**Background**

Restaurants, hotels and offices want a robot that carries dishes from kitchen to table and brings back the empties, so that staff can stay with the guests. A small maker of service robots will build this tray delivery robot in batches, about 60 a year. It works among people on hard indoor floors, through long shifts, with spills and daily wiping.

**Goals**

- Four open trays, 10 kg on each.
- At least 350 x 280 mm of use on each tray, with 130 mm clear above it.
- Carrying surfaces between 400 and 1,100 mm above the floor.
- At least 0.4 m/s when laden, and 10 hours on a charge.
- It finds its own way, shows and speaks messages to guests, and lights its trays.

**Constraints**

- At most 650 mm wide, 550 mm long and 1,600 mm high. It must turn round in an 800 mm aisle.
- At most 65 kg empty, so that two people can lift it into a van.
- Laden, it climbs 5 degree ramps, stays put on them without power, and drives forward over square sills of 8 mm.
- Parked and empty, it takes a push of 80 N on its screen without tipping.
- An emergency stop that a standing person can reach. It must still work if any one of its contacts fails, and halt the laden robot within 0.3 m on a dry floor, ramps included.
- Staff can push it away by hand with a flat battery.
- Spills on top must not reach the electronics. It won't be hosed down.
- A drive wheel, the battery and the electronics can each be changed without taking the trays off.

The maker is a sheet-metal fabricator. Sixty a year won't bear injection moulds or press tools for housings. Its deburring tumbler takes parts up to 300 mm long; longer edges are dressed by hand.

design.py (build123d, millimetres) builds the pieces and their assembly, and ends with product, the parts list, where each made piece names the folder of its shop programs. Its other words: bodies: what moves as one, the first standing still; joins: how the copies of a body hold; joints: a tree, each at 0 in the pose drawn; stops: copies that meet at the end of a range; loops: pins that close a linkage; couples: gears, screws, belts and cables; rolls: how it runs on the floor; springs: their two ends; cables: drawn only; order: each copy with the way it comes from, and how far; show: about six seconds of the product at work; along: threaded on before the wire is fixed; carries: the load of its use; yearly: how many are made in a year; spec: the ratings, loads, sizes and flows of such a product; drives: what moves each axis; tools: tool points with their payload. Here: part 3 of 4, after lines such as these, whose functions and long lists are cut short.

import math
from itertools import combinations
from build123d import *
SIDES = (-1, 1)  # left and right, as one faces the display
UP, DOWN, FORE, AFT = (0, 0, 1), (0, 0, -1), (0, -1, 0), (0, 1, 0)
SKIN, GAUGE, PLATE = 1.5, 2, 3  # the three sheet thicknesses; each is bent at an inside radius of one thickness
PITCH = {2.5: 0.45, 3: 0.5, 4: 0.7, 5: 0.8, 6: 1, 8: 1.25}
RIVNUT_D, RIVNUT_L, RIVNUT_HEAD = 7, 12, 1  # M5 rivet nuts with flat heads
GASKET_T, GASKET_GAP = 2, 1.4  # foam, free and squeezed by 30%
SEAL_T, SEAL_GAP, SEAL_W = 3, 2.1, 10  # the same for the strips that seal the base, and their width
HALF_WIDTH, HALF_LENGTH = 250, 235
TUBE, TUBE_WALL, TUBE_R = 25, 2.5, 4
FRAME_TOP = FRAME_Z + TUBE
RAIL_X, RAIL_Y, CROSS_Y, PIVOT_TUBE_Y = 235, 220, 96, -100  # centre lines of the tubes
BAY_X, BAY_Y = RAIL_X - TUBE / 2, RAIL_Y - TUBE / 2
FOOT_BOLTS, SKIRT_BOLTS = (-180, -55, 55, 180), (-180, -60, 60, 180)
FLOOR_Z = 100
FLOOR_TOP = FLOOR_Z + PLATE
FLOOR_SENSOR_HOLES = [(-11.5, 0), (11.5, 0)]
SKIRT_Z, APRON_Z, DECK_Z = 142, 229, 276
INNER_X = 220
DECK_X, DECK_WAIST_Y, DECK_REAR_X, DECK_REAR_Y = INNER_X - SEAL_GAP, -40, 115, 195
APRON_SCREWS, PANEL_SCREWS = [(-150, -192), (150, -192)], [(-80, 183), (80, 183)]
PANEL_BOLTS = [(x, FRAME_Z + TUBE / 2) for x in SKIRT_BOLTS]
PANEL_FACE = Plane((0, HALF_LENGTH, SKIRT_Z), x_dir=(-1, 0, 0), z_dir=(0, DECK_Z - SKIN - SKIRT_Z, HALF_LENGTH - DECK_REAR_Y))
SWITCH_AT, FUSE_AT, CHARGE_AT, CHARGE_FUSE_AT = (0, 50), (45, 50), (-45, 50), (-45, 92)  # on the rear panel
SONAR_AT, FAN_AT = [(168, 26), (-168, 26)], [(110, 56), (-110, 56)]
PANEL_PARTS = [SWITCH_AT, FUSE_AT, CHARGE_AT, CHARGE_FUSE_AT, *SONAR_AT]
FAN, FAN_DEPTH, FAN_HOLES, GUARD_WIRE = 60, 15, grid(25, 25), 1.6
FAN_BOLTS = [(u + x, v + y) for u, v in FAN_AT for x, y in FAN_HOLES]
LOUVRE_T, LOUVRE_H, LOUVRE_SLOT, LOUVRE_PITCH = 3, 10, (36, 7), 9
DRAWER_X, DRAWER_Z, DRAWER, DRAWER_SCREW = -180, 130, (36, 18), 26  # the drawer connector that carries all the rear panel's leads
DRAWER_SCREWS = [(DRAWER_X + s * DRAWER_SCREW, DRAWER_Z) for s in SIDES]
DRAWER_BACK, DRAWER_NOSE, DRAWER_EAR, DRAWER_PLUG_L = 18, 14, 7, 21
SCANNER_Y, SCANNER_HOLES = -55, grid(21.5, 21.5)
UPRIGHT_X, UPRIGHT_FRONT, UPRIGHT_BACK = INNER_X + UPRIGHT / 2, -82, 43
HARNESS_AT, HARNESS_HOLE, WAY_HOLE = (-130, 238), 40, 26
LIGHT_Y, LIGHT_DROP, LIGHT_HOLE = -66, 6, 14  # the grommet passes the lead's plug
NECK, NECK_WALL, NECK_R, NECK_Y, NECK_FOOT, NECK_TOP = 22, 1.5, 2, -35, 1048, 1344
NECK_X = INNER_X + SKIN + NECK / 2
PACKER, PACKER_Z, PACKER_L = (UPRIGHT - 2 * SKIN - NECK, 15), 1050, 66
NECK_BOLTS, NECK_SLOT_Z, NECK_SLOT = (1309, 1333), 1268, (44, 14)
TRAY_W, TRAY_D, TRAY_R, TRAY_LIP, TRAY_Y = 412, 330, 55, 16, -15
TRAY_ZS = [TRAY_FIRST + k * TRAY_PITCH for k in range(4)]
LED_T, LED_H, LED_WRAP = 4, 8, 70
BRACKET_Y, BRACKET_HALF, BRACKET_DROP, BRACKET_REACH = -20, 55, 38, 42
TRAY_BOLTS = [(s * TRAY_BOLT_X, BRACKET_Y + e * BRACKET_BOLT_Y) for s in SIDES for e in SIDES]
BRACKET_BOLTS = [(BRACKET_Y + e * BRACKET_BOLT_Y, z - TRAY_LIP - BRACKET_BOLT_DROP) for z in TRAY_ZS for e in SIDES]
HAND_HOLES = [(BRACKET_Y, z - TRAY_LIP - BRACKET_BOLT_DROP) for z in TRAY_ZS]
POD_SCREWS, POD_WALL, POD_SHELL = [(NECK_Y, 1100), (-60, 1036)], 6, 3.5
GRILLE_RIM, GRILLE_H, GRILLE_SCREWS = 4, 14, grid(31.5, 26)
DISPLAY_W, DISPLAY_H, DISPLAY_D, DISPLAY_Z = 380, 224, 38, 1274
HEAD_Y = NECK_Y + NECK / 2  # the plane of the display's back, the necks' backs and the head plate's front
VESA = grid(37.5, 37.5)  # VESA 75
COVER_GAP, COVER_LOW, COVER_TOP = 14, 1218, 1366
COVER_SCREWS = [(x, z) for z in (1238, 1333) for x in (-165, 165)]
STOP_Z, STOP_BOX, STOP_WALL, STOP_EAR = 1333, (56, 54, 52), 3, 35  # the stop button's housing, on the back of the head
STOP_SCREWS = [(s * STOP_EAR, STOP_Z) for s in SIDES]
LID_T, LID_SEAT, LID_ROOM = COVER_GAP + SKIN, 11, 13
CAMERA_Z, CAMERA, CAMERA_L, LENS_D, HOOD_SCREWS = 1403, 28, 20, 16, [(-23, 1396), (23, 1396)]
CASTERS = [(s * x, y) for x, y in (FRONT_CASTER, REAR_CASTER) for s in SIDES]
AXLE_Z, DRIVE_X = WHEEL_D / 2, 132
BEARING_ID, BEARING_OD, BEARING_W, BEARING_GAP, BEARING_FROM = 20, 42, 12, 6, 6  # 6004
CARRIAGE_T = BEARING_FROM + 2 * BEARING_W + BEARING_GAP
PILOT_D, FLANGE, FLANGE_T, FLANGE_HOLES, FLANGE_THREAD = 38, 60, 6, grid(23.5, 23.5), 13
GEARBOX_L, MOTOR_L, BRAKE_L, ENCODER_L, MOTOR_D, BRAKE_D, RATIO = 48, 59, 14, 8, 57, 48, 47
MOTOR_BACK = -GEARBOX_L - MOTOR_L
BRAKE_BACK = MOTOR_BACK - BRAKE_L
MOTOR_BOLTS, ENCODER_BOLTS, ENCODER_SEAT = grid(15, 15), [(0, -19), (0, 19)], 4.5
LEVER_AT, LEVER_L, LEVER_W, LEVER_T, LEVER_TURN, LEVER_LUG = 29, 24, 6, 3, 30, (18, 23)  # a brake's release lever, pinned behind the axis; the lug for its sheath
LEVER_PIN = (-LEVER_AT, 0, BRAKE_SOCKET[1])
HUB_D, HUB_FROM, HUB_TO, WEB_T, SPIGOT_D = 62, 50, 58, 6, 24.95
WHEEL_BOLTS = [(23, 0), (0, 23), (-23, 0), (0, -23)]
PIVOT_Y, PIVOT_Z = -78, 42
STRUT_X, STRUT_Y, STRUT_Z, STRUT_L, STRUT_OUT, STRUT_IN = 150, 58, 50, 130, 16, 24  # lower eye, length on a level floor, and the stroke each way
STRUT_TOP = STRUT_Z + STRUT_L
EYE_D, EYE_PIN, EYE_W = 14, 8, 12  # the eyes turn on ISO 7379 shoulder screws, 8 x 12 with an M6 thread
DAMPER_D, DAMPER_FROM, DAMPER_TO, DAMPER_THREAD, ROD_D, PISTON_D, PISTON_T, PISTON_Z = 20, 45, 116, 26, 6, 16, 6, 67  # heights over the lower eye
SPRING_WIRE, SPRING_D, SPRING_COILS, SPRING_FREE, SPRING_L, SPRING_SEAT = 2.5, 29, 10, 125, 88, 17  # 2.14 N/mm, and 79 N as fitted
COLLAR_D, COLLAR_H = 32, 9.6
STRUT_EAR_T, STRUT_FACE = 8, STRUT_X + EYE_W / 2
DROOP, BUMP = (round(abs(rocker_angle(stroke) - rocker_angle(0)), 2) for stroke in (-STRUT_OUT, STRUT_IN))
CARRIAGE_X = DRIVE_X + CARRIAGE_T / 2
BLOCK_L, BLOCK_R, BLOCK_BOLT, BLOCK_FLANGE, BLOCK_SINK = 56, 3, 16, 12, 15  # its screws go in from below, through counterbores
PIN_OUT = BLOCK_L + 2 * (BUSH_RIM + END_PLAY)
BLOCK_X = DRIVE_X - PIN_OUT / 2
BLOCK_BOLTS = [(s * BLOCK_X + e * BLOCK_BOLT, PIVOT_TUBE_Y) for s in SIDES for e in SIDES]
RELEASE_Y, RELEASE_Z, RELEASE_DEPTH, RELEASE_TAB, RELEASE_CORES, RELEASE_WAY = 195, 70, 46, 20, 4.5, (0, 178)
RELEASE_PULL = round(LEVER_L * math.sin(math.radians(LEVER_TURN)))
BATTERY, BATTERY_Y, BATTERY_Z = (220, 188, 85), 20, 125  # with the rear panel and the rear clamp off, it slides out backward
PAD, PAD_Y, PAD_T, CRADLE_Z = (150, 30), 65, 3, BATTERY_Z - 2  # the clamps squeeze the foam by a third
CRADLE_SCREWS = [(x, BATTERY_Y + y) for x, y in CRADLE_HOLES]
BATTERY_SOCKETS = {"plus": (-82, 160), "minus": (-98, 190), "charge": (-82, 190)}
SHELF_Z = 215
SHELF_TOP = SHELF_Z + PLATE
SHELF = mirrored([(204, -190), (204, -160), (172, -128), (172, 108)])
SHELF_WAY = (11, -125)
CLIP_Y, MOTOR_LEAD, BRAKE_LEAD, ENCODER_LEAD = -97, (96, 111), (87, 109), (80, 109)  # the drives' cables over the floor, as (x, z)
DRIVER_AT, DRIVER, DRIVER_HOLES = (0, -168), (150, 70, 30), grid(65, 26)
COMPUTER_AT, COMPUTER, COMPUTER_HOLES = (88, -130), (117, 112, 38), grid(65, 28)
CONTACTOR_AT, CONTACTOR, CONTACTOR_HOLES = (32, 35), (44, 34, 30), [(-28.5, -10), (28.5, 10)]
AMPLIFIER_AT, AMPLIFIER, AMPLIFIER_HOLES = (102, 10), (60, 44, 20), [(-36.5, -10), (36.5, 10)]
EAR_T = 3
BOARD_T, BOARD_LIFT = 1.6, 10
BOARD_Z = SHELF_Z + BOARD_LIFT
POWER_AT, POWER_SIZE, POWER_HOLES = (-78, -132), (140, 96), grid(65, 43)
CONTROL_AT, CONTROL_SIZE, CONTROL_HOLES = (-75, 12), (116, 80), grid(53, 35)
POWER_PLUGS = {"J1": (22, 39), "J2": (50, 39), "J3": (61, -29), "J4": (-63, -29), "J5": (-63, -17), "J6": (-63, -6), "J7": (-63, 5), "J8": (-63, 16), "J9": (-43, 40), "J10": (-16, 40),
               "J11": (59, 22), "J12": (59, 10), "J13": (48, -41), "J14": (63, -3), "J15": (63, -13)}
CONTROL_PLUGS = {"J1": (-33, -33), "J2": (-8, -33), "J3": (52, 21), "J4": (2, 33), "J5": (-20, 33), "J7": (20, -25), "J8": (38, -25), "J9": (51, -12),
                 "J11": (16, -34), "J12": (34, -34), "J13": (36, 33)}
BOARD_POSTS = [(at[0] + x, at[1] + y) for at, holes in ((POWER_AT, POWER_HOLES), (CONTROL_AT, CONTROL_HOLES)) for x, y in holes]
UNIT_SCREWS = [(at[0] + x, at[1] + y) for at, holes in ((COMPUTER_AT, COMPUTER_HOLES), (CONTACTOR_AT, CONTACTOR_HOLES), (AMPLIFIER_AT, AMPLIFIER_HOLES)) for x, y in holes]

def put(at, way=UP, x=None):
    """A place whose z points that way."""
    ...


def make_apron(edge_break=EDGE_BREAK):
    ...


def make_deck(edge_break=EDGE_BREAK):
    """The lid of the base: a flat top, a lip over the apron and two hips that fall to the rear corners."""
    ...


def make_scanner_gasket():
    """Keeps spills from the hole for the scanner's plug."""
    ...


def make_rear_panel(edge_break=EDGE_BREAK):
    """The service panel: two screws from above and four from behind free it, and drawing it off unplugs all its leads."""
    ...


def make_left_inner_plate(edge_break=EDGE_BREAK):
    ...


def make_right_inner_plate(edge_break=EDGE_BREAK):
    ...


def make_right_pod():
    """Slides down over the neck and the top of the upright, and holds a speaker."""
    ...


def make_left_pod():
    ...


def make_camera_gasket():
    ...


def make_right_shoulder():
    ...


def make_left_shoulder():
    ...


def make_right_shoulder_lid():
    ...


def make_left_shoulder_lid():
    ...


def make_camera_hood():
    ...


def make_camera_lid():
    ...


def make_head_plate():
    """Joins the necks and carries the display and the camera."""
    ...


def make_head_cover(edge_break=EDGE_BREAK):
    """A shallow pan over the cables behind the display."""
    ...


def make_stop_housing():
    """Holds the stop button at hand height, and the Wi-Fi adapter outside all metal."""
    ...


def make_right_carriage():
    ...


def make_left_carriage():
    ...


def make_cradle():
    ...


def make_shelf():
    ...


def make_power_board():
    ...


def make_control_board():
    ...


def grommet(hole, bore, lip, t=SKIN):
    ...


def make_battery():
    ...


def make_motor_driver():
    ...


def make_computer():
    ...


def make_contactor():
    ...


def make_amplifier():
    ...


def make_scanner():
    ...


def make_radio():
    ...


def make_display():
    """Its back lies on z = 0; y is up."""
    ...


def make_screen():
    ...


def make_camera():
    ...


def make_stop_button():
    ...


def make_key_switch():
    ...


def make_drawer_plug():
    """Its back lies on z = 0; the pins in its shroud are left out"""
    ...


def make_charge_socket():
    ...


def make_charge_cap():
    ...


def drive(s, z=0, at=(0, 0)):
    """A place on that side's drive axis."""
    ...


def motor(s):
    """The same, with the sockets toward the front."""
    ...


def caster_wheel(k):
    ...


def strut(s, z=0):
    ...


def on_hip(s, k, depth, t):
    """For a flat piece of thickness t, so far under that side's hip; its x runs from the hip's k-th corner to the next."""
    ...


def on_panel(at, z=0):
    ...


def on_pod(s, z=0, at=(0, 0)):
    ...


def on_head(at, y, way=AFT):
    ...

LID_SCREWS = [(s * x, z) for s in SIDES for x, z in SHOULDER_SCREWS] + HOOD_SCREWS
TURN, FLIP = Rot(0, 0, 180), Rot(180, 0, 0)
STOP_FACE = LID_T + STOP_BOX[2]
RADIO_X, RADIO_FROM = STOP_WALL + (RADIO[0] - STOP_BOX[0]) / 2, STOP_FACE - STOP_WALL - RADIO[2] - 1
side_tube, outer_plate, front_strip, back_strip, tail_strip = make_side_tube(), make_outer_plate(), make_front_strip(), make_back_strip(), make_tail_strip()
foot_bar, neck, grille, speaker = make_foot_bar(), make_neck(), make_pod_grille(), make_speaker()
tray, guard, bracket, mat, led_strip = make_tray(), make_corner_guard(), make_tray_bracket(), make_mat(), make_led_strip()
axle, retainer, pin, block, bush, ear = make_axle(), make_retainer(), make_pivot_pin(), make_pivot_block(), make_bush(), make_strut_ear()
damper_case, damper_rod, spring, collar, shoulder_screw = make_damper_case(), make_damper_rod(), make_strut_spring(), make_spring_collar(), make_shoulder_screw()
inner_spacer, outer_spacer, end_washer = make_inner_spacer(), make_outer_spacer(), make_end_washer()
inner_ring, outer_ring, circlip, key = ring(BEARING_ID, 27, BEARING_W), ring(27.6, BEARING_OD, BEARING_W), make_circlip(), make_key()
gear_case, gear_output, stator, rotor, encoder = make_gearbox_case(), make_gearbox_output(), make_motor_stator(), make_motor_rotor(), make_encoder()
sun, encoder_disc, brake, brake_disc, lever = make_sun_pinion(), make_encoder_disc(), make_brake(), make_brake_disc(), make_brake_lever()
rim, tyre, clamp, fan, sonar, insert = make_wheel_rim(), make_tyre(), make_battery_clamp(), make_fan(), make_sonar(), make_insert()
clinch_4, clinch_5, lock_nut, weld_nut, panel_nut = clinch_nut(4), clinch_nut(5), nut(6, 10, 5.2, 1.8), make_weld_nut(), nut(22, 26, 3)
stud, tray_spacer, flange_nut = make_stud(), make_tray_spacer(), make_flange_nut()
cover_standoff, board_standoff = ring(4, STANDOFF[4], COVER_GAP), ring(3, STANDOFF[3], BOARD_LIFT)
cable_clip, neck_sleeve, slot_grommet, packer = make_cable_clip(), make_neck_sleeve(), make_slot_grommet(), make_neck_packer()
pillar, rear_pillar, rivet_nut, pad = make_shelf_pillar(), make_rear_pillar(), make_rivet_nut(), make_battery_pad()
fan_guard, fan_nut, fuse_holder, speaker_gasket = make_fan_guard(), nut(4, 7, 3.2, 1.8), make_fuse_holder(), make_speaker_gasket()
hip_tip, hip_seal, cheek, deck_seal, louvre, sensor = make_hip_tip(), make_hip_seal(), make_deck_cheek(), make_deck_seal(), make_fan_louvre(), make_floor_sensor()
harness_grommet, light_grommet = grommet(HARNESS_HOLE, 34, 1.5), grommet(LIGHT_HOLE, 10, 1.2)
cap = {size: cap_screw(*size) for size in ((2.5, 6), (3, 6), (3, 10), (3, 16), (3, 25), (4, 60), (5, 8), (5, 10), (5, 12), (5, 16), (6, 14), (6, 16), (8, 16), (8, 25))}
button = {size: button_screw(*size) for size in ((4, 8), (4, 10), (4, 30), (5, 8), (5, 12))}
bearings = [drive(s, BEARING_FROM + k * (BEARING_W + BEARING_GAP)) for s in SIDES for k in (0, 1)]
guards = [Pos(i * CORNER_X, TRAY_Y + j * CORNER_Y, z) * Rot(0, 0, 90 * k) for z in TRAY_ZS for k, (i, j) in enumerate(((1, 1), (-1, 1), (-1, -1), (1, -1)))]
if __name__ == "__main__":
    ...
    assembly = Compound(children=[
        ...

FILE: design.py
        *[put((x, BAY_Y + GAUGE, z), AFT) * button[4, 8] for x, z in DRAWER_SCREWS],  # Socket screw
        *[strut(s) * damper_case for s in SIDES],  # Damper case
        *[strut(s) * damper_rod for s in SIDES],  # Damper rod
        *[strut(s, SPRING_SEAT) * spring for s in SIDES],  # Strut spring
        *[strut(s, SPRING_SEAT + SPRING_L) * collar for s in SIDES],  # Spring collar

        *[put((s * (STRUT_FACE - EYE_W), STRUT_Y, z), (-s, 0, 0)) * shoulder_screw for s in SIDES for z in (STRUT_Z, STRUT_TOP)],  # Strut screw
        *[put((s * (DRIVE_X - PIN_OUT), PIVOT_Y, PIVOT_Z), (-s, 0, 0)) * end_washer for s in SIDES],  # End washer
        *[put((s * BLOCK_X - BLOCK_L / 2, PIVOT_Y, PIVOT_Z), (1, 0, 0), AFT) * block for s in SIDES],  # Pivot block
        *[put((s * BLOCK_X + e * BLOCK_L / 2, PIVOT_Y, PIVOT_Z), (e, 0, 0)) * bush for s in SIDES for e in SIDES],  # Bush
        *[put((*at, FLOOR_Z - TUBE - BLOCK_FLANGE), DOWN) * cap[8, 25] for at in BLOCK_BOLTS],  # Block screw
        drive(-1) * make_left_carriage(),  # Left carriage-1
        drive(1) * make_right_carriage(),  # Right carriage-1
        *[put((s * DRIVE_X, PIVOT_Y, PIVOT_Z), (s, 0, 0)) * pin for s in SIDES],  # Pivot pin
        *[put((s * (DRIVE_X - PIN_OUT - PLATE), PIVOT_Y, PIVOT_Z), (-s, 0, 0)) * cap[6, 16] for s in SIDES],  # Pin screw
        *[at * outer_ring for at in bearings],  # Bearing outer ring
        *[at * inner_ring for at in bearings],  # Bearing inner ring
        *[drive(s, BEARING_FROM + BEARING_W) * outer_spacer for s in SIDES],  # Outer spacer
        *[drive(s, BEARING_FROM + BEARING_W) * inner_spacer for s in SIDES],  # Inner spacer
        *[drive(s, CARRIAGE_T) * retainer for s in SIDES],  # Retainer
        *[drive(s, CARRIAGE_T + PLATE, at) * cap[5, 12] for s in SIDES for at in FLANGE_HOLES],  # Retainer screw
        *[drive(s) * axle for s in SIDES],  # Axle
        *[drive(s, BEARING_FROM - 1.2) * circlip for s in SIDES],  # Circlip
        *[drive(s) * key for s in SIDES],  # Key
        *[drive(s) * gear_case for s in SIDES],  # Gearbox case
        *[drive(s) * gear_output for s in SIDES],  # Gearbox output
        *[motor(s) * stator for s in SIDES],  # Motor stator
        *[motor(s) * rotor for s in SIDES],  # Motor rotor
        *[motor(s) * brake for s in SIDES],  # Brake
        *[motor(s) * brake_disc for s in SIDES],  # Brake disc
        *[motor(s) * lever for s in SIDES],  # Brake lever
        *[motor(s) * encoder for s in SIDES],  # Encoder
        *[motor(s) * encoder_disc for s in SIDES],  # Encoder disc
        *[motor(s) * sun for s in SIDES],  # Sun pinion
        *[motor(s) * put((*at, MOTOR_BACK + 5), DOWN) * cap[4, 60] for s in SIDES for at in MOTOR_BOLTS],  # Motor screw
        *[motor(s) * put((*at, BRAKE_BACK - ENCODER_SEAT), DOWN) * cap[3, 25] for s in SIDES for at in ENCODER_BOLTS],  # Encoder screw
        *[drive(s, -FLANGE_T, at) * FLIP * cap[5, 16] for s in SIDES for at in FLANGE_HOLES],  # Gearbox screw
        *[drive(s) * rim for s in SIDES],  # Wheel rim
        *[drive(s) * tyre for s in SIDES],  # Tyre
        *[drive(s, HUB_TO + WEB_T, at) * cap[6, 14] for s in SIDES for at in WHEEL_BOLTS],  # Wheel screw
        Pos(0, BATTERY_Y, 0) * make_cradle(),  # Cradle-1
        *[Pos(0, BATTERY_Y + e * PAD_Y, CRADLE_Z) * pad for e in SIDES],  # Battery pad
        Pos(0, BATTERY_Y, BATTERY_Z) * make_battery(),  # Battery-1
        *[Pos(0, BATTERY_Y, 0) * Rot(0, 0, 90 + 90 * e) * clamp for e in SIDES],  # Battery clamp
        *[Pos(*at, FLOOR_TOP + 2 * GAUGE) * cap[5, 10] for at in CRADLE_SCREWS],  # Cradle screw
        Pos(*DRIVER_AT, FLOOR_TOP) * make_motor_driver(),  # Motor driver-1
        *[put((DRIVER_AT[0] + x, DRIVER_AT[1] + y, FLOOR_Z), DOWN) * button[4, 8] for x, y in DRIVER_HOLES],  # Driver screw
        *[Pos(0, CLIP_Y, 0) * Rot(0, 0, 90 - 90 * s) * cable_clip for s in SIDES],  # Cable clip
        Pos(0, 0, SHELF_Z) * make_shelf(),  # Shelf-1
        Pos(*SHELF_WAY, SHELF_Z) * grommet(WAY_HOLE, 21, 2, PLATE),  # Shelf grommet-1
        *[Pos(*at, SHELF_Z) * board_standoff for at in BOARD_POSTS],  # Board standoff
        Pos(*POWER_AT, BOARD_Z) * make_power_board(),  # Power board-1
        Pos(*CONTROL_AT, BOARD_Z) * make_control_board(),  # Control board-1
        *[Pos(*at, BOARD_Z + BOARD_T) * cap[3, 6] for at in BOARD_POSTS],  # Board screw
        Pos(*COMPUTER_AT, SHELF_TOP) * make_computer(),  # Computer-1
        Pos(*CONTACTOR_AT, SHELF_TOP) * make_contactor(),  # Contactor-1
        Pos(*AMPLIFIER_AT, SHELF_TOP) * make_amplifier(),  # Amplifier-1
        *[put((*at, SHELF_Z), DOWN) * clinch_4 for at in UNIT_SCREWS],  # Shelf nut
        *[Pos(*at, SHELF_TOP + EAR_T) * button[4, 8] for at in UNIT_SCREWS],  # Unit screw
        Pos(-INNER_X - SKIN, 0, 0) * make_left_inner_plate(),  # Left inner plate-1
        Pos(INNER_X, 0, 0) * make_right_inner_plate(),  # Right inner plate-1
        *[Pos(x, 0, 0) * outer_plate for x in (-HALF_WIDTH, HALF_WIDTH - SKIN)],  # Outer plate
        *[Pos(s * UPRIGHT_X, 0, 0) * front_strip for s in SIDES],  # Front strip
        *[Pos(s * UPRIGHT_X, 0, 0) * back_strip for s in SIDES],  # Back strip
        *[Pos(s * UPRIGHT_X, 0, 0) * tail_strip for s in SIDES],  # Tail strip
        *[Pos(s * UPRIGHT_X, 0, FRAME_TOP) * foot_bar for s in SIDES],  # Foot bar
        *[Pos(s * NECK_X, NECK_Y, 0) * neck for s in SIDES],  # Neck
        *[Pos(s * NECK_X, NECK_Y, 0) * neck_sleeve for s in SIDES],  # Neck sleeve
        *[Pos(s * (NECK_X + (NECK + PACKER[0]) / 2), NECK_Y, PACKER_Z) * packer for s in SIDES],  # Neck packer
        *[Pos(s * NECK_X, HEAD_Y, NECK_SLOT_Z) * slot_grommet for s in SIDES],  # Slot grommet
        *[Pos(s * UPRIGHT_X, y, FRAME_TOP + PLATE) * weld_nut for s in SIDES for y in FOOT_BOLTS],  # Weld nut
        *[put((s * RAIL_X, y, FRAME_TOP - TUBE_WALL), DOWN) * cap[8, 16] for s in SIDES for y in FOOT_BOLTS],  # Foot screw
        *[put((s * (INNER_X + SKIN), *at), (s, 0, 0)) * clinch_5 for s in SIDES for at in BRACKET_BOLTS],  # Bracket nut
        *[put((s * (INNER_X + SKIN), *at), (s, 0, 0)) * clinch_4 for s in SIDES for at in POD_SCREWS],  # Pod nut
        *[put((s * INNER_X, *HARNESS_AT), (s, 0, 0)) * harness_grommet for s in SIDES],  # Harness grommet
        *[put((-INNER_X, LIGHT_Y, z - LIGHT_DROP), (-1, 0, 0)) * light_grommet for z in TRAY_ZS],  # Tray grommet
        make_apron(),  # Apron-1
        make_rear_panel(),  # Rear panel-1
        make_deck(),  # Deck-1
        *[on_hip(s, 0, 0, SKIN) * hip_tip for s in SIDES],  # Hip tip
        *[Pos(x, 0, 0) * cheek for x in (-DECK_X, DECK_X - SKIN)],  # Deck cheek
        *[on_hip(s, 1, SKIN, SEAL_T) * hip_seal for s in SIDES],  # Hip seal
        *[Pos(x, 0, 0) * deck_seal for x in (-INNER_X, INNER_X - SEAL_T)],  # Deck seal
        *[Pos(x, -RAIL_Y, FRAME_TOP + SKIN) * clinch_5 for x in SKIRT_BOLTS],  # Skirt nut
        *[put((x, -RAIL_Y, FRAME_TOP - TUBE_WALL), DOWN) * cap[5, 8] for x in SKIRT_BOLTS],  # Skirt screw
        *[put((x, HALF_LENGTH, z), AFT) * button[5, 12] for x, z in PANEL_BOLTS],  # Panel screw
        *[put((*at, DECK_Z - 2 * SKIN), DOWN) * clinch_4 for at in APRON_SCREWS + PANEL_SCREWS],  # Deck nut
        *[Pos(*at, DECK_Z) * button[4, 8] for at in APRON_SCREWS + PANEL_SCREWS],  # Deck screw
        Pos(0, SCANNER_Y, DECK_Z) * make_scanner(),  # Laser scanner-1
        Pos(0, SCANNER_Y, DECK_Z) * make_scanner_gasket(),  # Scanner gasket-1
        *[put((x, SCANNER_Y + y, DECK_Z - SKIN), DOWN) * cap[2.5, 6] for x, y in SCANNER_HOLES],  # Scanner screw
        put((DRAWER_X, HALF_LENGTH - SKIN, DRAWER_Z), FORE, (1, 0, 0)) * make_drawer_plug(),  # Drawer plug-1
        *[put((x, HALF_LENGTH, z), AFT) * button[4, 8] for x, z in DRAWER_SCREWS],  # Plug screw
        on_panel(SWITCH_AT) * make_key_switch(),  # Key switch-1
        on_panel(FUSE_AT) * fuse_holder,  # Fuse holder-1
        on_panel(CHARGE_FUSE_AT) * fuse_holder,  # Charge fuse holder-1
        on_panel(CHARGE_AT) * make_charge_socket(),  # Charge socket-1
        on_panel(CHARGE_AT) * make_charge_cap(),  # Charge cap-1
        *[on_panel(at) * sonar for at in SONAR_AT],  # Ultrasonic sensor
        *[on_panel(at, -SKIN - 3) * panel_nut for at in PANEL_PARTS],  # Panel nut
        *[on_panel(at, -SKIN) * fan for at in FAN_AT],  # Fan
        *[on_panel(at, -SKIN - FAN_DEPTH - GUARD_WIRE) * fan_guard for at in FAN_AT],  # Fan guard
        *[on_panel(at) * louvre for at in FAN_AT],  # Fan louvre
        *[on_panel(at, LOUVRE_T) * button[4, 30] for at in FAN_BOLTS],  # Fan screw
        *[on_panel(at, -SKIN - FAN_DEPTH - GUARD_WIRE) * FLIP * fan_nut for at in FAN_BOLTS],  # Fan nut
        *[Pos(0, TRAY_Y, z) * tray for z in TRAY_ZS],  # Tray
        *[at * guard for at in guards],  # Corner guard
        *[put((*at, z), DOWN) * stud for z in TRAY_ZS for at in TRAY_BOLTS],  # Tray stud
        *[Pos(*at, z - TRAY_LIP) * tray_spacer for z in TRAY_ZS for at in TRAY_BOLTS],  # Tray spacer
        *[Pos(s * INNER_X, BRACKET_Y, z - TRAY_LIP) * Rot(0, 0, 90 - 90 * s) * bracket for z in TRAY_ZS for s in SIDES],  # Tray bracket
        *[put((*at, z - TRAY_LIP - PLATE), DOWN) * flange_nut for z in TRAY_ZS for at in TRAY_BOLTS],  # Tray nut
        *[put((s * (INNER_X - PLATE), *at), (-s, 0, 0)) * button[5, 8] for s in SIDES for at in BRACKET_BOLTS],  # Bracket screw
        *[Pos(0, TRAY_Y, z) * mat for z in TRAY_ZS],  # Mat
        *[Pos(0, TRAY_Y, z - 2 * GAUGE - LED_H) * led_strip for z in TRAY_ZS],  # LED strip
        Pos(-NECK_X, 0, 0) * make_left_pod(),  # Left pod-1
        Pos(NECK_X, 0, 0) * make_right_pod(),  # Right pod-1
        *[put((s * (INNER_X - POD_WALL), *at), (-s, 0, 0)) * button[4, 10] for s in SIDES for at in POD_SCREWS],  # Pod screw
        *[on_pod(s, -GASKET_GAP) * speaker for s in SIDES],  # Speaker
        *[on_pod(s, -GASKET_GAP) * speaker_gasket for s in SIDES],  # Speaker gasket
        *[on_pod(s) * grille for s in SIDES],  # Pod grille
        *[on_pod(s, 0, at) * insert for s in SIDES for at in GRILLE_SCREWS],  # Pod insert
        *[on_pod(s, GRILLE_RIM, at) * cap[3, 10] for s in SIDES for at in GRILLE_SCREWS],  # Grille screw
        make_head_plate(),  # Head plate-1
        *[on_head((s * NECK_X, z), PLATE) * clinch_5 for s in SIDES for z in NECK_BOLTS],  # Head nut
        *[on_head((s * NECK_X, z), -NECK_WALL, FORE) * cap[5, 8] for s in SIDES for z in NECK_BOLTS],  # Neck screw
        *[on_head(at, 0) * cover_standoff for at in COVER_SCREWS + STOP_SCREWS],  # Cover standoff
        on_head((0, DISPLAY_Z), 0, FORE) * make_display(),  # Display-1
        on_head((0, DISPLAY_Z), 0, FORE) * make_screen(),  # Screen-1
        *[on_head((x, DISPLAY_Z + z), PLATE) * button[4, 10] for x, z in VESA],  # Display screw
        on_head((0, CAMERA_Z), 0, FORE) * make_camera(),  # Camera-1
        on_head((0, CAMERA_Z), -CAMERA_L, FORE) * make_camera_gasket(),  # Camera gasket-1
        make_camera_hood(),  # Camera hood-1
        make_camera_lid(),  # Camera lid-1
        make_left_shoulder(),  # Left shoulder-1
        make_right_shoulder(),  # Right shoulder-1
        make_left_shoulder_lid(),  # Left shoulder lid-1
        make_right_shoulder_lid(),  # Right shoulder lid-1
        *[on_head(at, 0) * insert for at in LID_SCREWS],  # Head insert
        *[on_head(at, LID_SEAT) * cap[3, 16] for at in LID_SCREWS],  # Lid screw
        make_head_cover(),  # Head cover-1
        *[on_head(at, LID_T) * button[4, 8] for at in COVER_SCREWS],  # Cover screw
        on_head((0, STOP_Z), COVER_GAP) * grommet(WAY_HOLE, 21, 1.5),  # Cover grommet-1
        on_head((0, STOP_Z), LID_T) * make_stop_housing(),  # Stop housing-1
        on_head((0, STOP_Z), STOP_FACE) * make_stop_button(),  # Stop button-1
        on_head((0, STOP_Z), STOP_FACE - STOP_WALL, FORE) * panel_nut,  # Button nut-1
        on_head((RADIO_X, STOP_Z), RADIO_FROM) * make_radio(),  # Wi-Fi adapter-1
        *[on_head(at, LID_T + STOP_WALL) * button[4, 10] for at in STOP_SCREWS],  # Housing screw
    ])


# ---------------------------------------------------------------- product

BLACK, PRINTED = "#24252b paint", "#2b2d35 paint"
MOTOR = "brushless motor 57 x 59, 24 V 60 W, 3000 rpm, with Hall sensors"
GEARBOX = "planetary gearbox 52 mm, two stages, 47:1, 15 N m"
BRAKE = "spring-applied brake 48 x 14, 0.25 N m, released by 24 V 4 W or by its lever, with a lug for a Bowden cable"
ENCODER = "slim incremental encoder 5 V, 1000 lines, for an 8 mm shaft"
CASTER = "swivel plate castor 75 x 25, 100 high, 50 kg"
WHEEL = "rubber drive wheel 152 x 45 on an aluminium rim"
DAMPER = "oil damper 20 x 40 stroke, 146 between its eyes, 0.3 N s/mm, with a lock-out valve that 24 V 2 W holds open"
RELEASE = "push-pull knob 22 mm for two Bowden cables, 12 stroke, with a detent at each end and a contact that closes when it is pulled"
DRAWER_PAIR = "drawer connector, floating, 4 x 30 A and 12 signal contacts"
MONITOR = "touch display 15.6 inch 12 V 12 W with USB hub, VESA 75"


def made(material, finish, *names):
    return {name: {"folder": name.lower().replace(" ", "_"), "material": material, "finish": finish} for name in names}


def standard(size, *names, **more):
    return {name: {"bought": size, **more} for name in names}


def unit(name, material, finish, grams, **more):
    return {"bought": name, "material": material, "finish": finish, "grams": grams, **more}


def tapped(d, centres, depth, pitch=None, start=0):
    return [{"male": False, "d": d, "pitch": pitch or PITCH[d], "from": [x, y, start], "to": [x, y, start + depth]} for x, y in centres]


def outside_thread(d, pitch, start, end):
    return [{"male": True, "d": d, "pitch": pitch, "from": [0, 0, start], "to": [0, 0, end]}]


BARREL = outside_thread(22, 1, 0, -14)
pieces = {
    **made("mild steel S235", BLACK, "Side tube", "End tube", "Rear tube", "Cross tube", "Pivot tube", "Floor plate", "Rear floor", "Foot bar", "Neck", "Neck packer", "Head plate", "Tray bracket"),
    **made("mild steel S235", BLACK, "Strut ear", "Release tab", "Socket tab"),
    **made("spring steel", "zinc steel", "Strut spring"),
    **made("steel DC01", BLACK, "Left inner plate", "Right inner plate", "Outer plate", "Front strip", "Back strip", "Tail strip", "Deck", "Hip tip", "Deck cheek", "Rear panel"),
    **made("steel DC01", "#41434c paint", "Apron"),
    **made("steel DC01", "zinc steel", "Cradle", "Battery clamp"),
    **made("mild steel S235", "zinc steel", "Retainer", "Shelf", "End washer"),
    **made("aluminium 5052-H32", BLACK, "Tray", "Corner guard", "Head cover"),
    **made("aluminium 6061-T6", "aluminium", "Left carriage", "Right carriage", "Pivot block", "Shelf pillar", "Rear pillar", "Tray spacer"),
    **made("steel C45", "blackened steel", "Axle", "Pivot pin"),
    **made("free-cutting steel 11SMnPb30", "blackened steel", "Inner spacer", "Outer spacer"),
    **made("acetal (POM)", "white plastic", "Bush"),
    **made("rubber EPDM", "black rubber", "Mat"),
    **made("foam", "black rubber", "Battery pad", "Speaker gasket", "Camera gasket", "Scanner gasket", "Deck seal", "Hip seal"),
    **made("PA12", PRINTED, "Left pod", "Right pod", "Pod grille", "Left shoulder", "Right shoulder", "Left shoulder lid", "Right shoulder lid", "Camera hood", "Camera lid", "Fan louvre"),
    **made("PA12", "#e8c21a paint", "Stop housing"),
    **made("FR4", "green plastic", "Power board", "Control board"),
    **standard("ISO4762 M2.5x6", "Scanner screw"),
    **standard("ISO4762 M3x6", "Board screw"),
    **standard("ISO4762 M3x10", "Grille screw", "Sensor screw", finish="blackened steel"),
    **standard("ISO4762 M3x16", "Lid screw", finish="blackened steel"),
    **standard("ISO4762 M3x25", "Encoder screw", finish="blackened steel"),
    **standard("ISO4762 M4x60", "Motor screw"),
    **standard("ISO4762 M5x8", "Skirt screw", "Neck screw"),
    **standard("ISO4762 M5x10", "Cradle screw"),
    **standard("ISO4762 M5x12", "Retainer screw"),
    **standard("ISO4762 M5x16", "Gearbox screw"),
    **standard("ISO4762 M6x14", "Caster screw", "Wheel screw"),
    **standard("ISO4762 M6x16", "Pillar screw", "Post top screw", "Pin screw"),
    **standard("ISO4762 M8x16", "Foot screw"),
    **standard("ISO4762 M8x25", "Block screw"),
    **standard("ISO7380 M4x8", "Driver screw", "Unit screw", "Deck screw", "Cover screw", "Socket screw", "Plug screw", finish="blackened steel"),
    **standard("ISO7380 M4x10", "Pod screw", "Display screw", "Housing screw", finish="blackened steel"),
    **standard("ISO7380 M4x30", "Fan screw", finish="blackened steel"),
    **standard("ISO7380 M5x8", "Bracket screw", finish="blackened steel"),
    **standard("ISO7380 M5x12", "Panel screw", finish="blackened steel"),
    **standard("ISO10511 M4", "Fan nut"),
    **standard("ISO7040 M6", "Caster nut"),
    **standard("CLINCH M4", "Pod nut", "Deck nut", "Shelf nut", "Socket nut"),
    **standard("CLINCH M5", "Floor nut", "Bracket nut", "Skirt nut", "Head nut"),
    **standard("STANDOFF M3x10", "Board standoff"),
    **standard("STANDOFF M4x14", "Cover standoff"),
    **standard("STUD M5x30", "Tray stud"),
    **standard("INSERT M3x6", "Pod insert", "Head insert"),
    **standard("BEARING 6004", "Bearing inner ring", "Bearing outer ring"),
    **dict.fromkeys(("Weld nut", "Block nut"), unit("DIN 929 weld nut M8", "mild steel S235", "steel", 6, threads=tapped(8, [(0, 0)], 7.4, start=-0.9))),
    "Strut screw": unit("ISO 7379 shoulder screw 8 x 12, M6", "steel", "blackened steel", 12, threads=outside_thread(6, 1, -EYE_W, -EYE_W - 11)),
    "Spring collar": unit("self-locking slotted nut GUK M20 x 1", "steel", "zinc steel", 25, threads=tapped(DAMPER_D, [(0, 0)], COLLAR_H, 1)),
    "Tray nut": unit("DIN 6926 flange lock nut M5", "steel", "blackened steel", 2, threads=tapped(5, [(0, 0)], 7.1)),
    "Rivet nut": unit("knurled rivet nut M5 with a flat head", "mild steel S235", "zinc steel", 2, threads=tapped(5, [(0, 0)], -RIVNUT_L - RIVNUT_HEAD, start=RIVNUT_HEAD)),
    **dict.fromkeys(("Panel nut", "Button nut", "Release nut"), unit("panel nut M22 x 1", "brass", "nickel", 5, threads=tapped(22, [(0, 0)], 3, 1))),
    "Circlip": unit("DIN 471 circlip 20 x 1.2", "spring steel", "blackened steel", 1.5),
    "Key": unit("DIN 6885 A parallel key 4 x 4 x 20", "steel C45", "steel", 2.5),
    "Harness grommet": unit("rubber grommet 40 x 34", "rubber", "black rubber", 3),
    "Cover grommet": unit("rubber grommet 26 x 21", "rubber", "black rubber", 2),
    "Shelf grommet": unit("rubber grommet 26 x 21 for 3 mm sheet", "rubber", "black rubber", 2),
    "Tray grommet": unit("rubber grommet 14 x 10", "rubber", "black rubber", 0.6),
    "Floor grommet": unit("rubber grommet 14 x 10 for 3 mm sheet", "rubber", "black rubber", 0.7),
    "Neck sleeve": unit("flanged rubber cable bush for 19 x 19 tube", "rubber", "black rubber", 2),
    "Slot grommet": unit("oval rubber grommet 44 x 14", "rubber", "black rubber", 1),
    "Cable clip": unit("self-adhesive triple cable clip for 5, 3 and 3 mm", "PA6", "black plastic", 2),
    "Caster plate": unit(CASTER, "steel", "zinc steel", 130),
    "Caster fork": unit(CASTER, "steel", "blackened steel", 180),
    "Caster hub": unit(CASTER, "PA6", "#dedcd8 plastic", 55),
    "Caster tread": unit(CASTER, "rubber", "#55565a rubber", 40),
    "Damper case": unit(DAMPER, "steel", "blackened steel", 130, threads=outside_thread(DAMPER_D, 1, DAMPER_TO, DAMPER_TO - DAMPER_THREAD)),
    "Damper rod": unit(DAMPER, "steel", "chrome", 60),
    "Wheel rim": unit(WHEEL, "aluminium", "dark grey paint", 340),
    "Tyre": unit(WHEEL, "rubber", "black rubber", 410),
    "Gearbox case": unit(GEARBOX, "steel", "steel", 400, threads=tapped(4, MOTOR_BOLTS, 9, start=-GEARBOX_L)),
    "Gearbox output": unit(GEARBOX, "steel", "steel", 300),
    "Sun pinion": unit(GEARBOX, "steel", "steel", 22),
    "Motor stator": unit(MOTOR, "steel", "black paint", 520, threads=tapped(3, ENCODER_BOLTS, 8, start=MOTOR_BACK)),
    "Motor rotor": unit(MOTOR, "steel", "steel", 200),
    "Brake": unit(BRAKE, "steel", "zinc steel", 165),
    "Brake lever": unit(BRAKE, "steel", "zinc steel", 4),
    "Brake disc": unit(BRAKE, "steel", "steel", 15),
    "Encoder": unit(ENCODER, "ABS", "black plastic", 18),
    "Encoder disc": unit(ENCODER, "aluminium", "aluminium", 2),
    "Battery": unit("LiFePO4 battery pack 25.6 V 30 Ah with protection board (BMS), 40 A fuse, thermistor and a blocking diode in its charging port", "ABS", "#27508f plastic", 6300),
    "Motor driver": unit("dual brushless servo driver 18 to 60 V, 2 x 10 A, RS485, encoder inputs, 12 V logic supply; the motors coast unless its enable input is live", "aluminium", "black paint", 380, threads=tapped(4, DRIVER_HOLES, 8)),
    "Computer": unit("fanless computer 9 to 36 V 20 W", "aluminium", "dark grey paint", 750),
    "Wi-Fi adapter": unit("USB Wi-Fi adapter 5 V 1 W with its own antenna, self-adhesive", "ABS", "black plastic", 5),
    "Contactor": unit("DC contactor 40 A with an auxiliary contact, coil 12 V 2 W", "PBT-GF30", "black plastic", 90),
    "Amplifier": unit("class D audio amplifier 12 V, 2 x 4 W", "aluminium", "aluminium", 70),
    "Laser scanner": unit("360 degree laser scanner 5 V 1.2 W, 12 m, USB", "PC", "#15151a plastic", 110, threads=tapped(2.5, SCANNER_HOLES, 7)),
    "Floor sensor": unit("time-of-flight range sensor, 8 x 8 zones over 45 degrees, 2 m, 12 V 0.5 W, RS485, sealed", "ABS", "#15151a plastic", 15, threads=tapped(3, FLOOR_SENSOR_HOLES, -9)),
    "Display": unit(MONITOR, "ABS", "#17181c plastic", 1700, threads=tapped(4, VESA, 9)),
    "Screen": unit(MONITOR, "glass", "#6598c0 plastic", 330),
    "Camera": unit("USB colour and time-of-flight depth camera, 110 x 90 degrees, 0.2 to 3 m, 5 V 2.5 W, with microphones", "ABS", "#101014 plastic", 30),
    "Speaker": unit("loudspeaker 64 mm 8 ohm 10 W", "steel", "black paint", 85),
    "LED strip": unit("LED strip 24 V 5 W, pink-violet, in a self-adhesive 8 x 4 PVC sleeve, with a plug in its end cap", "PVC", "#f7d4f8 plastic", 20),
    "Fan": unit("fan 60 x 15, 12 V 1.2 W", "PBT-GF30", "black plastic", 35),
    "Fan guard": unit("wire finger guard 60 mm", "steel", "nickel", 9),
    "Stop button": unit("emergency stop button 22 mm, latching, 2 NC, 24 V 3 A", "PA6", "#c8231c plastic", 45, threads=BARREL),
    "Key switch": unit("key switch 22 mm, 32 V 30 A", "zinc", "chrome", 55, threads=BARREL),
    "Brake release": unit(RELEASE, "zinc", "nickel", 60, threads=BARREL),
    "Release knob": unit(RELEASE, "steel", "#e8c21a plastic", 35),
    "Drawer socket": unit(f"{DRAWER_PAIR}, female half", "PBT-GF30", "black plastic", 30),
    "Drawer plug": unit(f"{DRAWER_PAIR}, male half", "PBT-GF30", "black plastic", 30, threads=tapped(4, [(s * DRAWER_SCREW, 0) for s in SIDES], DRAWER_EAR)),
    "Fuse holder": unit("panel fuse holder 10 x 38 with a 20 A fuse", "PBT-GF30", "black plastic", 30, threads=BARREL),
    "Charge fuse holder": unit("panel fuse holder 10 x 38 with a 10 A fuse", "PBT-GF30", "black plastic", 30, threads=BARREL),
    "Charge socket": unit("keyed four-pole female charging socket 22 mm, 30 V 10 A", "zinc", "nickel", 25, threads=BARREL),
    "Charge cap": unit("rubber cap for the charging socket", "rubber", "black rubber", 3),
    "Ultrasonic sensor": unit("ultrasonic range sensor M22, 5 V 0.1 W", "ABS", "black plastic", 15, threads=BARREL),
}


def copies(name, first, last=None):
    return [f"{name}-{k}" for k in range(first, (last or first) + 1)]


def share(name, k, each=1):
    """The k-th lot of that many copies."""
    return copies(name, k * each + 1, (k + 1) * each)


def joined(how, host, guests):
    return [[guest, host, how] for guest in guests]


def step(names, way=None, travel=20):
    names = [names] if isinstance(names, str) else names
    return {"put": names, "from": list(way), "travel": travel} if way else {"put": names}


def group(name, *steps):
    return {"group": name, "steps": list(steps)}


HANDS = ("left", "right")
CORNERS = ("front left", "front right", "rear left", "rear right")
OUT, IN = tuple(PANEL_FACE.z_dir), tuple(-PANEL_FACE.z_dir)
PANEL_COPIES = ["Key switch-1", "Fuse holder-1", "Charge socket-1", "Charge fuse holder-1", *copies("Ultrasonic sensor", 1, 2)]
bodies, joins, joints, stops, loops, springs, couples, drives = {"chassis": []}, [], [], [], [], [], [], []

# The frame is MIG welded in a jig, the thin boxes and trays TIG welded and dressed; all are coated afterwards.
# Every screw in the drive units, their pivots and their struts goes in with medium threadlocker.
for k in (1, 2):
    joins += joined("weld", f"Side tube-{k}", ["End tube-1", "Rear tube-1", "Cross tube-1", "Pivot tube-1", "Floor plate-1", "Rear floor-1"])
joins += joined("weld", "Floor plate-1", ["End tube-1", "Pivot tube-1"]) + joined("weld", "Rear floor-1", ["Rear tube-1", "Cross tube-1", "Release tab-1", "Socket tab-1"])

joins += joined("weld", "Pivot tube-1", copies("Block nut", 1, 4)) + joined("weld", "Cross tube-1", copies("Strut ear", 1, 2)) + [["Socket tab-1", "Rear tube-1", "weld"]]
joins += joined("press", "Floor plate-1", copies("Floor nut", 1, 2)) + joined("press", "Rear floor-1", copies("Floor nut", 3, 4)) + joined("press", "Socket tab-1", copies("Socket nut", 1, 2))
joins += joined("press", "Rear tube-1", copies("Rivet nut", 1, 4)) + [["Floor grommet-1", "Rear floor-1", "snap"]]
order = [step("Side tube-1"), step(["End tube-1", "Rear tube-1", "Cross tube-1"], (1, 0, 0), 40), step("Side tube-2", (1, 0, 0), 40), step(["Floor plate-1", "Rear floor-1"], UP, 30),
         group("pivot tube", step("Pivot tube-1"), step(copies("Block nut", 1, 4), UP, 30)), step("@pivot tube", DOWN, 30),
         group("socket tab", step("Socket tab-1"), step(copies("Socket nut", 1, 2), FORE)), step("@socket tab", UP), step(copies("Strut ear", 1, 2), UP), step("Release tab-1", DOWN),
         step(copies("Floor nut", 1, 4), DOWN), step(copies("Rivet nut", 1, 4), AFT)]

for k in range(4):  # each caster from below, its screws from above, and its nuts in from the sides, past the fork
    order += [step([f"Caster {name}-{k + 1}" for name in ("plate", "fork", "hub", "tread")], DOWN, 40), step(share("Caster screw", k, 4), UP, 25),
              *[{"put": share("Caster nut", k, 4)[n::2], "path": [[0, 0, -13], [40 * s, 0, 0], [0, 0, -100]]} for n, s in enumerate(SIDES)]]
order += [step(copies("Shelf pillar", 1, 2) + copies("Rear pillar", 1, 2), UP), step(copies("Pillar screw", 1, 4), DOWN, 45),
          step(copies("Floor sensor", 1, 4), DOWN), step(copies("Sensor screw", 1, 8), UP), step("Floor grommet-1", UP),
          step(["Brake release-1", "Release knob-1"], AFT, 60), step("Release nut-1", FORE, 50), step("Drawer socket-1", AFT, 30), step(copies("Socket screw", 1, 2), AFT)]

bodies["release knob"] = ["Release knob-1"]
joints += [{"name": "brake release", "type": "slide", "on": "chassis", "moves": "release knob", "at": [0, RELEASE_Y, RELEASE_Z], "axis": AFT, "range": [0, RELEASE_PULL],
            "holds_by": ["Release knob-1", "Brake release-1"]}]
stops += [{"joint": "brake release", "at": end, "between": ["Release knob-1", "Brake release-1"]} for end in (0, RELEASE_PULL)]

for k, (hand, s) in enumerate(zip(HANDS, SIDES)):
    one, out, inward = (lambda name: f"{name}-{k + 1}"), (s, 0, 0), (-s, 0, 0)
    rocker, wheel, rotor_body, carriage = f"{hand} carriage", f"{hand} wheel", f"{hand} rotor", f"{hand.title()} carriage-1"
    outer_rings, inner_rings, bushes = share("Bearing outer ring", k, 2), share("Bearing inner ring", k, 2), share("Bush", k, 2)
    damper, rod, lever_body, (low_screw, top_screw) = f"{hand} damper", f"{hand} damper rod", f"{hand} brake lever", share("Strut screw", k, 2)
    cases = [*map(one, ("Gearbox case", "Motor stator", "Brake", "Encoder")), *share("Motor screw", k, 4), *share("Encoder screw", k, 2)]
    bodies[rocker] = [carriage, *map(one, ("Outer spacer", "Retainer", "Pivot pin", "Pin screw", "End washer")), low_screw, *cases, *outer_rings, *share("Retainer screw", k, 4), *share("Gearbox screw", k, 4)]
    bodies[damper], bodies[rod], bodies[lever_body] = [*map(one, ("Damper case", "Spring collar", "Strut spring"))], [one("Damper rod")], [one("Brake lever")]
    bodies[wheel] = [*map(one, ("Axle", "Inner spacer", "Circlip", "Key", "Gearbox output", "Wheel rim", "Tyre")), *inner_rings, *share("Wheel screw", k, 4)]
    bodies[rotor_body] = [*map(one, ("Motor rotor", "Sun pinion", "Brake disc", "Encoder disc"))]
    joins += joined("press", one("Motor rotor"), [one("Sun pinion"), one("Encoder disc")])  # both have clamp collars of their own
    joins += joined("press", carriage, [*outer_rings, one("Pivot pin")]) + joined("press", one("Axle"), inner_rings) + joined("press", one("Pivot block"), bushes)
    joins += [[one("Circlip"), one("Axle"), "snap"], [one("Key"), one("Gearbox output"), "press"]]
    joints += [{"name": f"{hand} rocker", "type": "hinge", "on": "chassis", "moves": rocker, "at": [s * BLOCK_X, PIVOT_Y, PIVOT_Z], "axis": (1, 0, 0), "range": [-DROOP, BUMP], "holds_by": "load"},
               {"name": wheel, "type": "hinge", "on": rocker, "moves": wheel, "at": [s * CARRIAGE_X, 0, AXLE_Z], "axis": (1, 0, 0)},
               {"name": rotor_body, "type": "hinge", "on": rocker, "moves": rotor_body, "at": [s * (DRIVE_X - GEARBOX_L), 0, AXLE_Z], "axis": (1, 0, 0)},
               {"name": f"{hand} strut", "type": "hinge", "on": "chassis", "moves": damper, "at": [s * STRUT_X, STRUT_Y, STRUT_TOP], "axis": (1, 0, 0)},
               {"name": f"{hand} stroke", "type": "slide", "on": damper, "moves": rod, "at": [s * STRUT_X, STRUT_Y, STRUT_Z + PISTON_Z], "axis": UP, "range": [-STRUT_OUT, STRUT_IN]},
               {"name": lever_body, "type": "hinge", "on": rocker, "moves": lever_body, "at": tuple((motor(s) * Pos(*LEVER_PIN)).position), "axis": (0, 0, -s), "range": [0, LEVER_TURN]}]
    loops += [{"between": [rod, rocker], "at": [s * STRUT_X, STRUT_Y, STRUT_Z], "axis": (1, 0, 0)}]
    springs += [{"copy": one("Strut spring"), "from": [damper, [s * STRUT_X, STRUT_Y, STRUT_Z + SPRING_SEAT + SPRING_L]], "to": [rod, [s * STRUT_X, STRUT_Y, STRUT_Z + SPRING_SEAT]]}]
    stops += [{"joint": f"{hand} {name}", "at": end, "between": [one("Damper rod"), one("Damper case")]} for name, ends in (("rocker", (-DROOP, BUMP)), ("stroke", (-STRUT_OUT, STRUT_IN))) for end in ends]
    stops += [{"joint": lever_body, "at": end, "between": [one("Brake lever"), one("Brake")]} for end in (0, LEVER_TURN)]
    couples += [{"follows": lever_body, "drive": "brake release", "ratio": LEVER_TURN / RELEASE_PULL, "cable": True}]
    couples += [{"follows": rotor_body, "drive": wheel, "ratio": RATIO, "between": [one("Sun pinion"), one("Gearbox output")], "unit": True}]
    # 0.19 N m x 47 x 0.8 = 7.1 N m; 3000 rpm / 47 = 383 degrees a second, or 0.51 m/s. Without current the brake holds 0.25 x 47 = 12 N m; laden on a 5 degree ramp it needs 3.2.
    drives += [{"joint": wheel, "by": [one("Motor stator"), one("Motor rotor")], "rated": 7.1, "peak": 14, "speed": 380, "brake": True}]
    order += [group(f"{hand} gearmotor", step([*map(one, ("Gearbox case", "Gearbox output", "Sun pinion"))]), step([one("Motor stator"), one("Motor rotor")], inward, 30),
                    step(share("Motor screw", k, 4), inward, 70), step([*map(one, ("Brake", "Brake disc", "Brake lever"))], inward, 30),
                    step([one("Encoder"), one("Encoder disc")], inward), step(share("Encoder screw", k, 2), inward, 30), step(one("Key"), (0, s, 0), 30)),
              group(f"{hand} block", step(one("Pivot block")), *[step(name, (e, 0, 0), 25) for name, e in zip(bushes, SIDES)]),
              group(f"{hand} drive", step(carriage), step(one("Pivot pin"), out, 100), step([outer_rings[0], inner_rings[0]], out, 40),
                    step([one("Outer spacer"), one("Inner spacer")], out, 30), step([outer_rings[1], inner_rings[1]], out), step(one("Retainer"), out),
                    step(share("Retainer screw", k, 4), out), step(one("Axle"), out, 45), step(one("Circlip"), inward, 10), step(f"@{hand} gearmotor", inward, 40),
                    step(share("Gearbox screw", k, 4), inward), step([one("Wheel rim"), one("Tyre")], out, 30), step(share("Wheel screw", k, 4), out),
                    step(f"@{hand} block", inward, 65), step(one("End washer"), inward), step(one("Pin screw"), inward)),
              group(f"{hand} strut", step([one("Damper case"), one("Damper rod")]), step(one("Strut spring"), UP, 125), step(one("Spring collar"), UP, 40)),
              step(f"@{hand} strut", inward, 15), step(top_screw, inward, 25),
              step(f"@{hand} drive", DOWN, 120), step(share("Block screw", k, 2), DOWN, 45), step(low_screw, inward, 25)]

for k, corner in enumerate(CORNERS):
    fork, wheel, place = f"{corner} fork", f"{corner} caster wheel", caster_wheel(k)
    bodies[fork], bodies[wheel] = share("Caster fork", k), share("Caster hub", k) + share("Caster tread", k)
    joints += [{"name": f"{corner} swivel", "type": "hinge", "on": "chassis", "moves": fork, "at": [*CASTERS[k], FLOOR_Z - 7], "axis": UP},
               {"name": f"{corner} caster", "type": "hinge", "on": fork, "moves": wheel, "at": tuple(place.position), "axis": tuple(Plane(place).z_dir)}]

joins += joined("glue", "Cradle-1", copies("Battery pad", 1, 2)) + joined("glue", "Floor plate-1", copies("Cable clip", 1, 2))
order += [step(["Motor driver-1", *copies("Cable clip", 1, 2)], UP), step(copies("Driver screw", 1, 4), DOWN), step("Cradle-1", UP, 120), step(copies("Battery pad", 1, 2), UP, 100),
          step("Battery-1", UP, 100), step(copies("Battery clamp", 1, 2), UP, 120), step(copies("Cradle screw", 1, 4), UP)]

joins += joined("press", "Shelf-1", copies("Board standoff", 1, 8) + copies("Shelf nut", 1, 8)) + [["Shelf grommet-1", "Shelf-1", "snap"]]
order += [group("shelf", step("Shelf-1"), step(copies("Board standoff", 1, 8) + copies("Shelf nut", 1, 8) + ["Shelf grommet-1"], DOWN),
                step(["Computer-1", "Contactor-1", "Amplifier-1", "Power board-1", "Control board-1"], UP), step(copies("Unit screw", 1, 8) + copies("Board screw", 1, 8), UP)),
          step("@shelf", UP, 60), step(copies("Post top screw", 1, 4), UP)]

for k, (hand, s) in enumerate(zip(HANDS, SIDES)):
    one, out, inward = (lambda name: f"{name}-{k + 1}"), (s, 0, 0), (-s, 0, 0)
    inner, pod = f"{hand.title()} inner plate-1", f"{hand.title()} pod-1"
    walls, nuts = [*map(one, ("Foot bar", "Front strip", "Tail strip", "Back strip"))], share("Bracket nut", k, 8) + share("Pod nut", k, 2)
    grommets = [one("Harness grommet")] + (copies("Tray grommet", 1, 4) if s < 0 else [])
    joins += joined("weld", inner, walls + [one("Neck")]) + joined("weld", one("Outer plate"), walls) + joined("weld", one("Foot bar"), share("Weld nut", k, 4))
    joins += joined("weld", one("Neck packer"), [one("Neck"), one("Outer plate")]) + [[one("Slot grommet"), one("Neck"), "snap"]]
    joins += joined("press", inner, nuts) + joined("snap", inner, grommets) + joined("press", pod, share("Pod insert", k, 4)) + [[one("Neck sleeve"), one("Neck"), "press"], [one("Deck seal"), inner, "glue"]]
    order += [group(f"{hand} foot", step(walls[0]), step(share("Weld nut", k, 4), UP)),
              group(f"{hand} upright", step(inner), step(nuts, out), step(one("Neck"), out), step(one("Neck packer"), out), step(f"@{hand} foot", out), *[step(wall, out, 30) for wall in walls[1:]],
                    step(one("Outer plate"), out), step([*grommets, one("Deck seal")], inward, 10),
                    {"put": [one("Neck sleeve")], "path": [[0, 0, HAND_HOLES[-1][1] - NECK_FOOT - 5], [-40 * s, 0, 0]]}),
              step(f"@{hand} upright", out, 60), step(share("Foot screw", k, 4), DOWN, 45)]

joins += joined("press", "Apron-1", copies("Skirt nut", 1, 4) + share("Deck nut", 0, 2)) + joined("press", "Rear panel-1", share("Deck nut", 1, 2))
joins += joined("weld", "Deck-1", copies("Hip tip", 1, 2) + copies("Deck cheek", 1, 2)) + joined("glue", "Deck-1", [*copies("Hip seal", 1, 2), "Scanner gasket-1"]) + [["Charge cap-1", "Charge socket-1", "press"]]
order += [group("apron", step("Apron-1"), step(copies("Skirt nut", 1, 4), UP, 10), step(share("Deck nut", 0, 2), DOWN, 10)), step("@apron", FORE, 70), step(copies("Skirt screw", 1, 4), DOWN, 35),
          group("rear panel", step("Rear panel-1"), step(share("Deck nut", 1, 2), DOWN, 10), step(PANEL_COPIES, OUT, 50), step(copies("Panel nut", 1, 6), IN, 50),
                step("Drawer plug-1", FORE), step(copies("Plug screw", 1, 2), AFT),
                step(["Charge cap-1", *copies("Fan louvre", 1, 2)], OUT), step(copies("Fan screw", 1, 8), OUT, 35), step(copies("Fan", 1, 2), IN, 30), step(copies("Fan guard", 1, 2), IN),
                step(copies("Fan nut", 1, 8), IN)),
          step("@rear panel", AFT, 90), step(copies("Panel screw", 1, 4), AFT),
          group("deck", step("Deck-1"), step(copies("Hip tip", 1, 2), UP), step(copies("Deck cheek", 1, 2), DOWN), step(copies("Hip seal", 1, 2), DOWN), step("Scanner gasket-1", UP),
                step("Laser scanner-1", UP), step(copies("Scanner screw", 1, 4), DOWN)),
          step("@deck", UP, 150), step(copies("Deck screw", 1, 4), UP)]

for k in range(4):
    tray_copy, led = f"Tray-{k + 1}", f"LED strip-{k + 1}"
    joins += joined("weld", tray_copy, share("Corner guard", k, 4)) + joined("press", tray_copy, share("Tray stud", k, 4))
    joins += [[led, tray_copy, "glue"], [f"Mat-{k + 1}", tray_copy, "rests"]]
    order += [group(f"tray {k + 1}", step(tray_copy), step(share("Corner guard", k, 4), UP), step(share("Tray stud", k, 4), UP, 35), step(led, FORE, 50),
                    step(share("Tray spacer", k, 4), DOWN, 35), step(share("Tray bracket", k, 2), DOWN), step(share("Tray nut", k, 4), DOWN)), step(f"@tray {k + 1}", FORE, 300),
              step(share("Bracket screw", k, 2), (1, 0, 0)), step(share("Bracket screw", k + 4, 2), (-1, 0, 0))]

for k, (hand, s) in enumerate(zip(HANDS, SIDES)):
    joins += joined("press", f"{hand.title()} shoulder-1", share("Head insert", k, 3))
    order += [group(f"{hand} pod", step(f"{hand.title()} pod-1"), step(share("Pod insert", k, 4), FORE)), step(f"@{hand} pod", UP, 370), step(share("Pod screw", k, 2), (-s, 0, 0)),
              group(f"{hand} shoulder", step(f"{hand.title()} shoulder-1"), step(share("Head insert", k, 3), AFT))]
joins += joined("press", "Head plate-1", copies("Head nut", 1, 4) + copies("Cover standoff", 1, 6)) + joined("press", "Camera hood-1", copies("Head insert", 7, 8))
joins += [["Cover grommet-1", "Head cover-1", "snap"], ["Wi-Fi adapter-1", "Stop housing-1", "glue"]]
order += [step(copies("Slot grommet", 1, 2), AFT, 10), step(copies("Speaker", 1, 2), FORE, 25), step(copies("Speaker gasket", 1, 2), FORE), step(copies("Pod grille", 1, 2), FORE), step(copies("Grille screw", 1, 8), FORE),
          group("head plate", step("Head plate-1"), step(copies("Head nut", 1, 4), AFT), step(copies("Cover standoff", 1, 6), FORE)),
          step("@head plate", AFT), step(copies("Neck screw", 1, 4), FORE, 35), step(["Display-1", "Screen-1"], FORE, 40), step(copies("Display screw", 1, 4), AFT),
          group("camera", step("Camera hood-1"), step(copies("Head insert", 7, 8), AFT), step("Camera gasket-1", AFT, 30), step("Camera-1", AFT, 40)),
          step("@camera", FORE, 50), step("@left shoulder", FORE, 45), step("@right shoulder", FORE, 45),
          step(["Camera lid-1", "Left shoulder lid-1", "Right shoulder lid-1"], AFT), step(copies("Lid screw", 1, 8), AFT),
          step("Head cover-1", AFT), step(copies("Cover screw", 1, 4), AFT), step("Cover grommet-1", AFT, 10),
          group("stop button", step("Stop housing-1"), step("Stop button-1", AFT, 50), step("Button nut-1", FORE, 55), step("Wi-Fi adapter-1", FORE, 55)),
          step("@stop button", AFT), step(copies("Housing screw", 1, 2), AFT), step(copies("Mat", 1, 4), UP, 18)]


def lead(d, colour, *corners, moving=None):
    """A cable along straight runs, bent at a radius of 3.3 d; with moving, its first bend rides on that body."""
    corners = [Vector(p) for p in corners]
    ways = [(b - a).normalized() for a, b in zip(corners, corners[1:])]
    stations = [(corners[0], ways[0])]
    for corner, before, after in zip(corners[1:], ways, ways[1:]):
        setback = 3.3 * d * math.tan(math.radians(before.get_angle(after) / 2))
        stations += [(corner - before * setback, before), (corner + after * setback, after)] if setback > 1 else [(corner, (before + after).normalized())]
    stations += [(corners[-1], ways[-1])]
    return {"d": d, "finish": f"{colour} rubber", "through": [[moving if moving and k < 3 else "chassis", tuple(p), tuple(way)] for k, (p, way) in enumerate(stations)]}


def plug(board, name, top, pole=0):
    """From a board's socket straight up; pole picks one pin of a two-pin power plug."""
    (x, y), (u, v) = (POWER_AT, POWER_PLUGS[name]) if board == "power" else (CONTROL_AT, CONTROL_PLUGS[name])
    return [(x + u + 3.6 * pole, y + v, BOARD_Z + BOARD_T), (x + u + 3.6 * pole, y + v, top)]


def behind(at, depth, run, pole=0):
    """From the terminals of a part in the rear panel, straight inward."""
    return [tuple(PANEL_FACE.from_local_coords((at[0] + 4 * pole, at[1], -z))) for z in (depth, depth + run)]


def to_drawer(lane, x):
    """From that x along the foot of the rear panel into its plug."""
    return [(u, *PLUG_LANES[lane]) for u in (x, DRAWER_X + DRAWER[0] / 2 + 2)]


def from_drawer(lane, y):
    """From the back of the socket on the frame, forward to that y."""
    x, z = SOCKET_LANES[lane]
    return [(DRAWER_X + x, v, DRAWER_Z + z) for v in (BAY_Y - DRAWER_BACK, y)]


def from_rear_floor(at, z, x, top):
    """From under the rear floor, low under the battery's way out, and up beside it."""
    return [(*at, z), (*at, REAR_LANE), (x, at[1], REAR_LANE), (x, SHELF[3][1] + 6, REAR_LANE), (x, SHELF[3][1] + 6, top)]


def bowden(hand, s):
    """Core and sheath from a brake's lever to the release knob, in a free loop that follows the rocker."""
    rocker, out, back = f"{hand} carriage", (s, 0, 0), RELEASE_Y - RELEASE_DEPTH
    lever, lug = ((s * (DRIVE_X + LEVER_PIN[2] + x), LEVER_AT + LEVER_L, AXLE_Z) for x in (LEVER_W / 2, LEVER_LUG[1] - 3))
    sheath = [[rocker, lug, out], [rocker, (lug[0] + 6 * s, *lug[1:]), out], ["chassis", (s * 72, 81, RELEASE_Z), AFT], ["chassis", (s * 44, 109, RELEASE_Z), (-s, 0, 0)],
              ["chassis", (s * RELEASE_CORES, back, RELEASE_Z), AFT]]
    core = [[f"{hand} brake lever", lever, out], *sheath, ["release knob", (s * RELEASE_CORES, back + 4, RELEASE_Z), AFT]]
    return [{"d": 1.5, "finish": "steel", "through": core}, {"d": 5, "finish": "black plastic", "through": sheath}]


def battery_socket(name, run, pole=0):
    x, z = BATTERY_SOCKETS[name]
    return [(x, BATTERY_Y + BATTERY[1] / 2 + 6 + y, z + 4 * pole) for y in (0, run)]


def driver_socket(x, top):
    return [(x, DRIVER_AT[1] + 23, z) for z in (top, FLOOR_TOP + DRIVER[2] + 6)]


def computer_socket(x, y, top):
    x += COMPUTER_AT[0]
    return [(x, y, top), (x, y, SHELF_TOP + 20), (x, COMPUTER_AT[1] + COMPUTER[1] / 2 + 8, SHELF_TOP + 20)]


def amplifier_socket(x, top):
    return [(AMPLIFIER_AT[0] + x, AMPLIFIER_AT[1] + 10, z) for z in (top, SHELF_TOP + AMPLIFIER[2] + 4)]


def from_drive(s, socket, clip, loop, riser_y, top):
    """From a motor, brake or encoder in a free loop, whose far corner is given as (y, z), to the floor's clip, and up."""
    start, x, z = s * (DRIVE_X + socket[1]), s * clip[0], clip[1]
    return [(start, -socket[0], AXLE_Z), (start, loop[0], AXLE_Z), (x, *loop), (x, loop[0], z), (x, riser_y, z), (x, riser_y, top)]


def through_shelf(lane, start, end):
    """Through the shelf's grommet, from one height to another."""
    return [(SHELF_WAY[0] + SHELF_LANES[lane][0], SHELF_WAY[1] + SHELF_LANES[lane][1], z) for z in (start, end)]
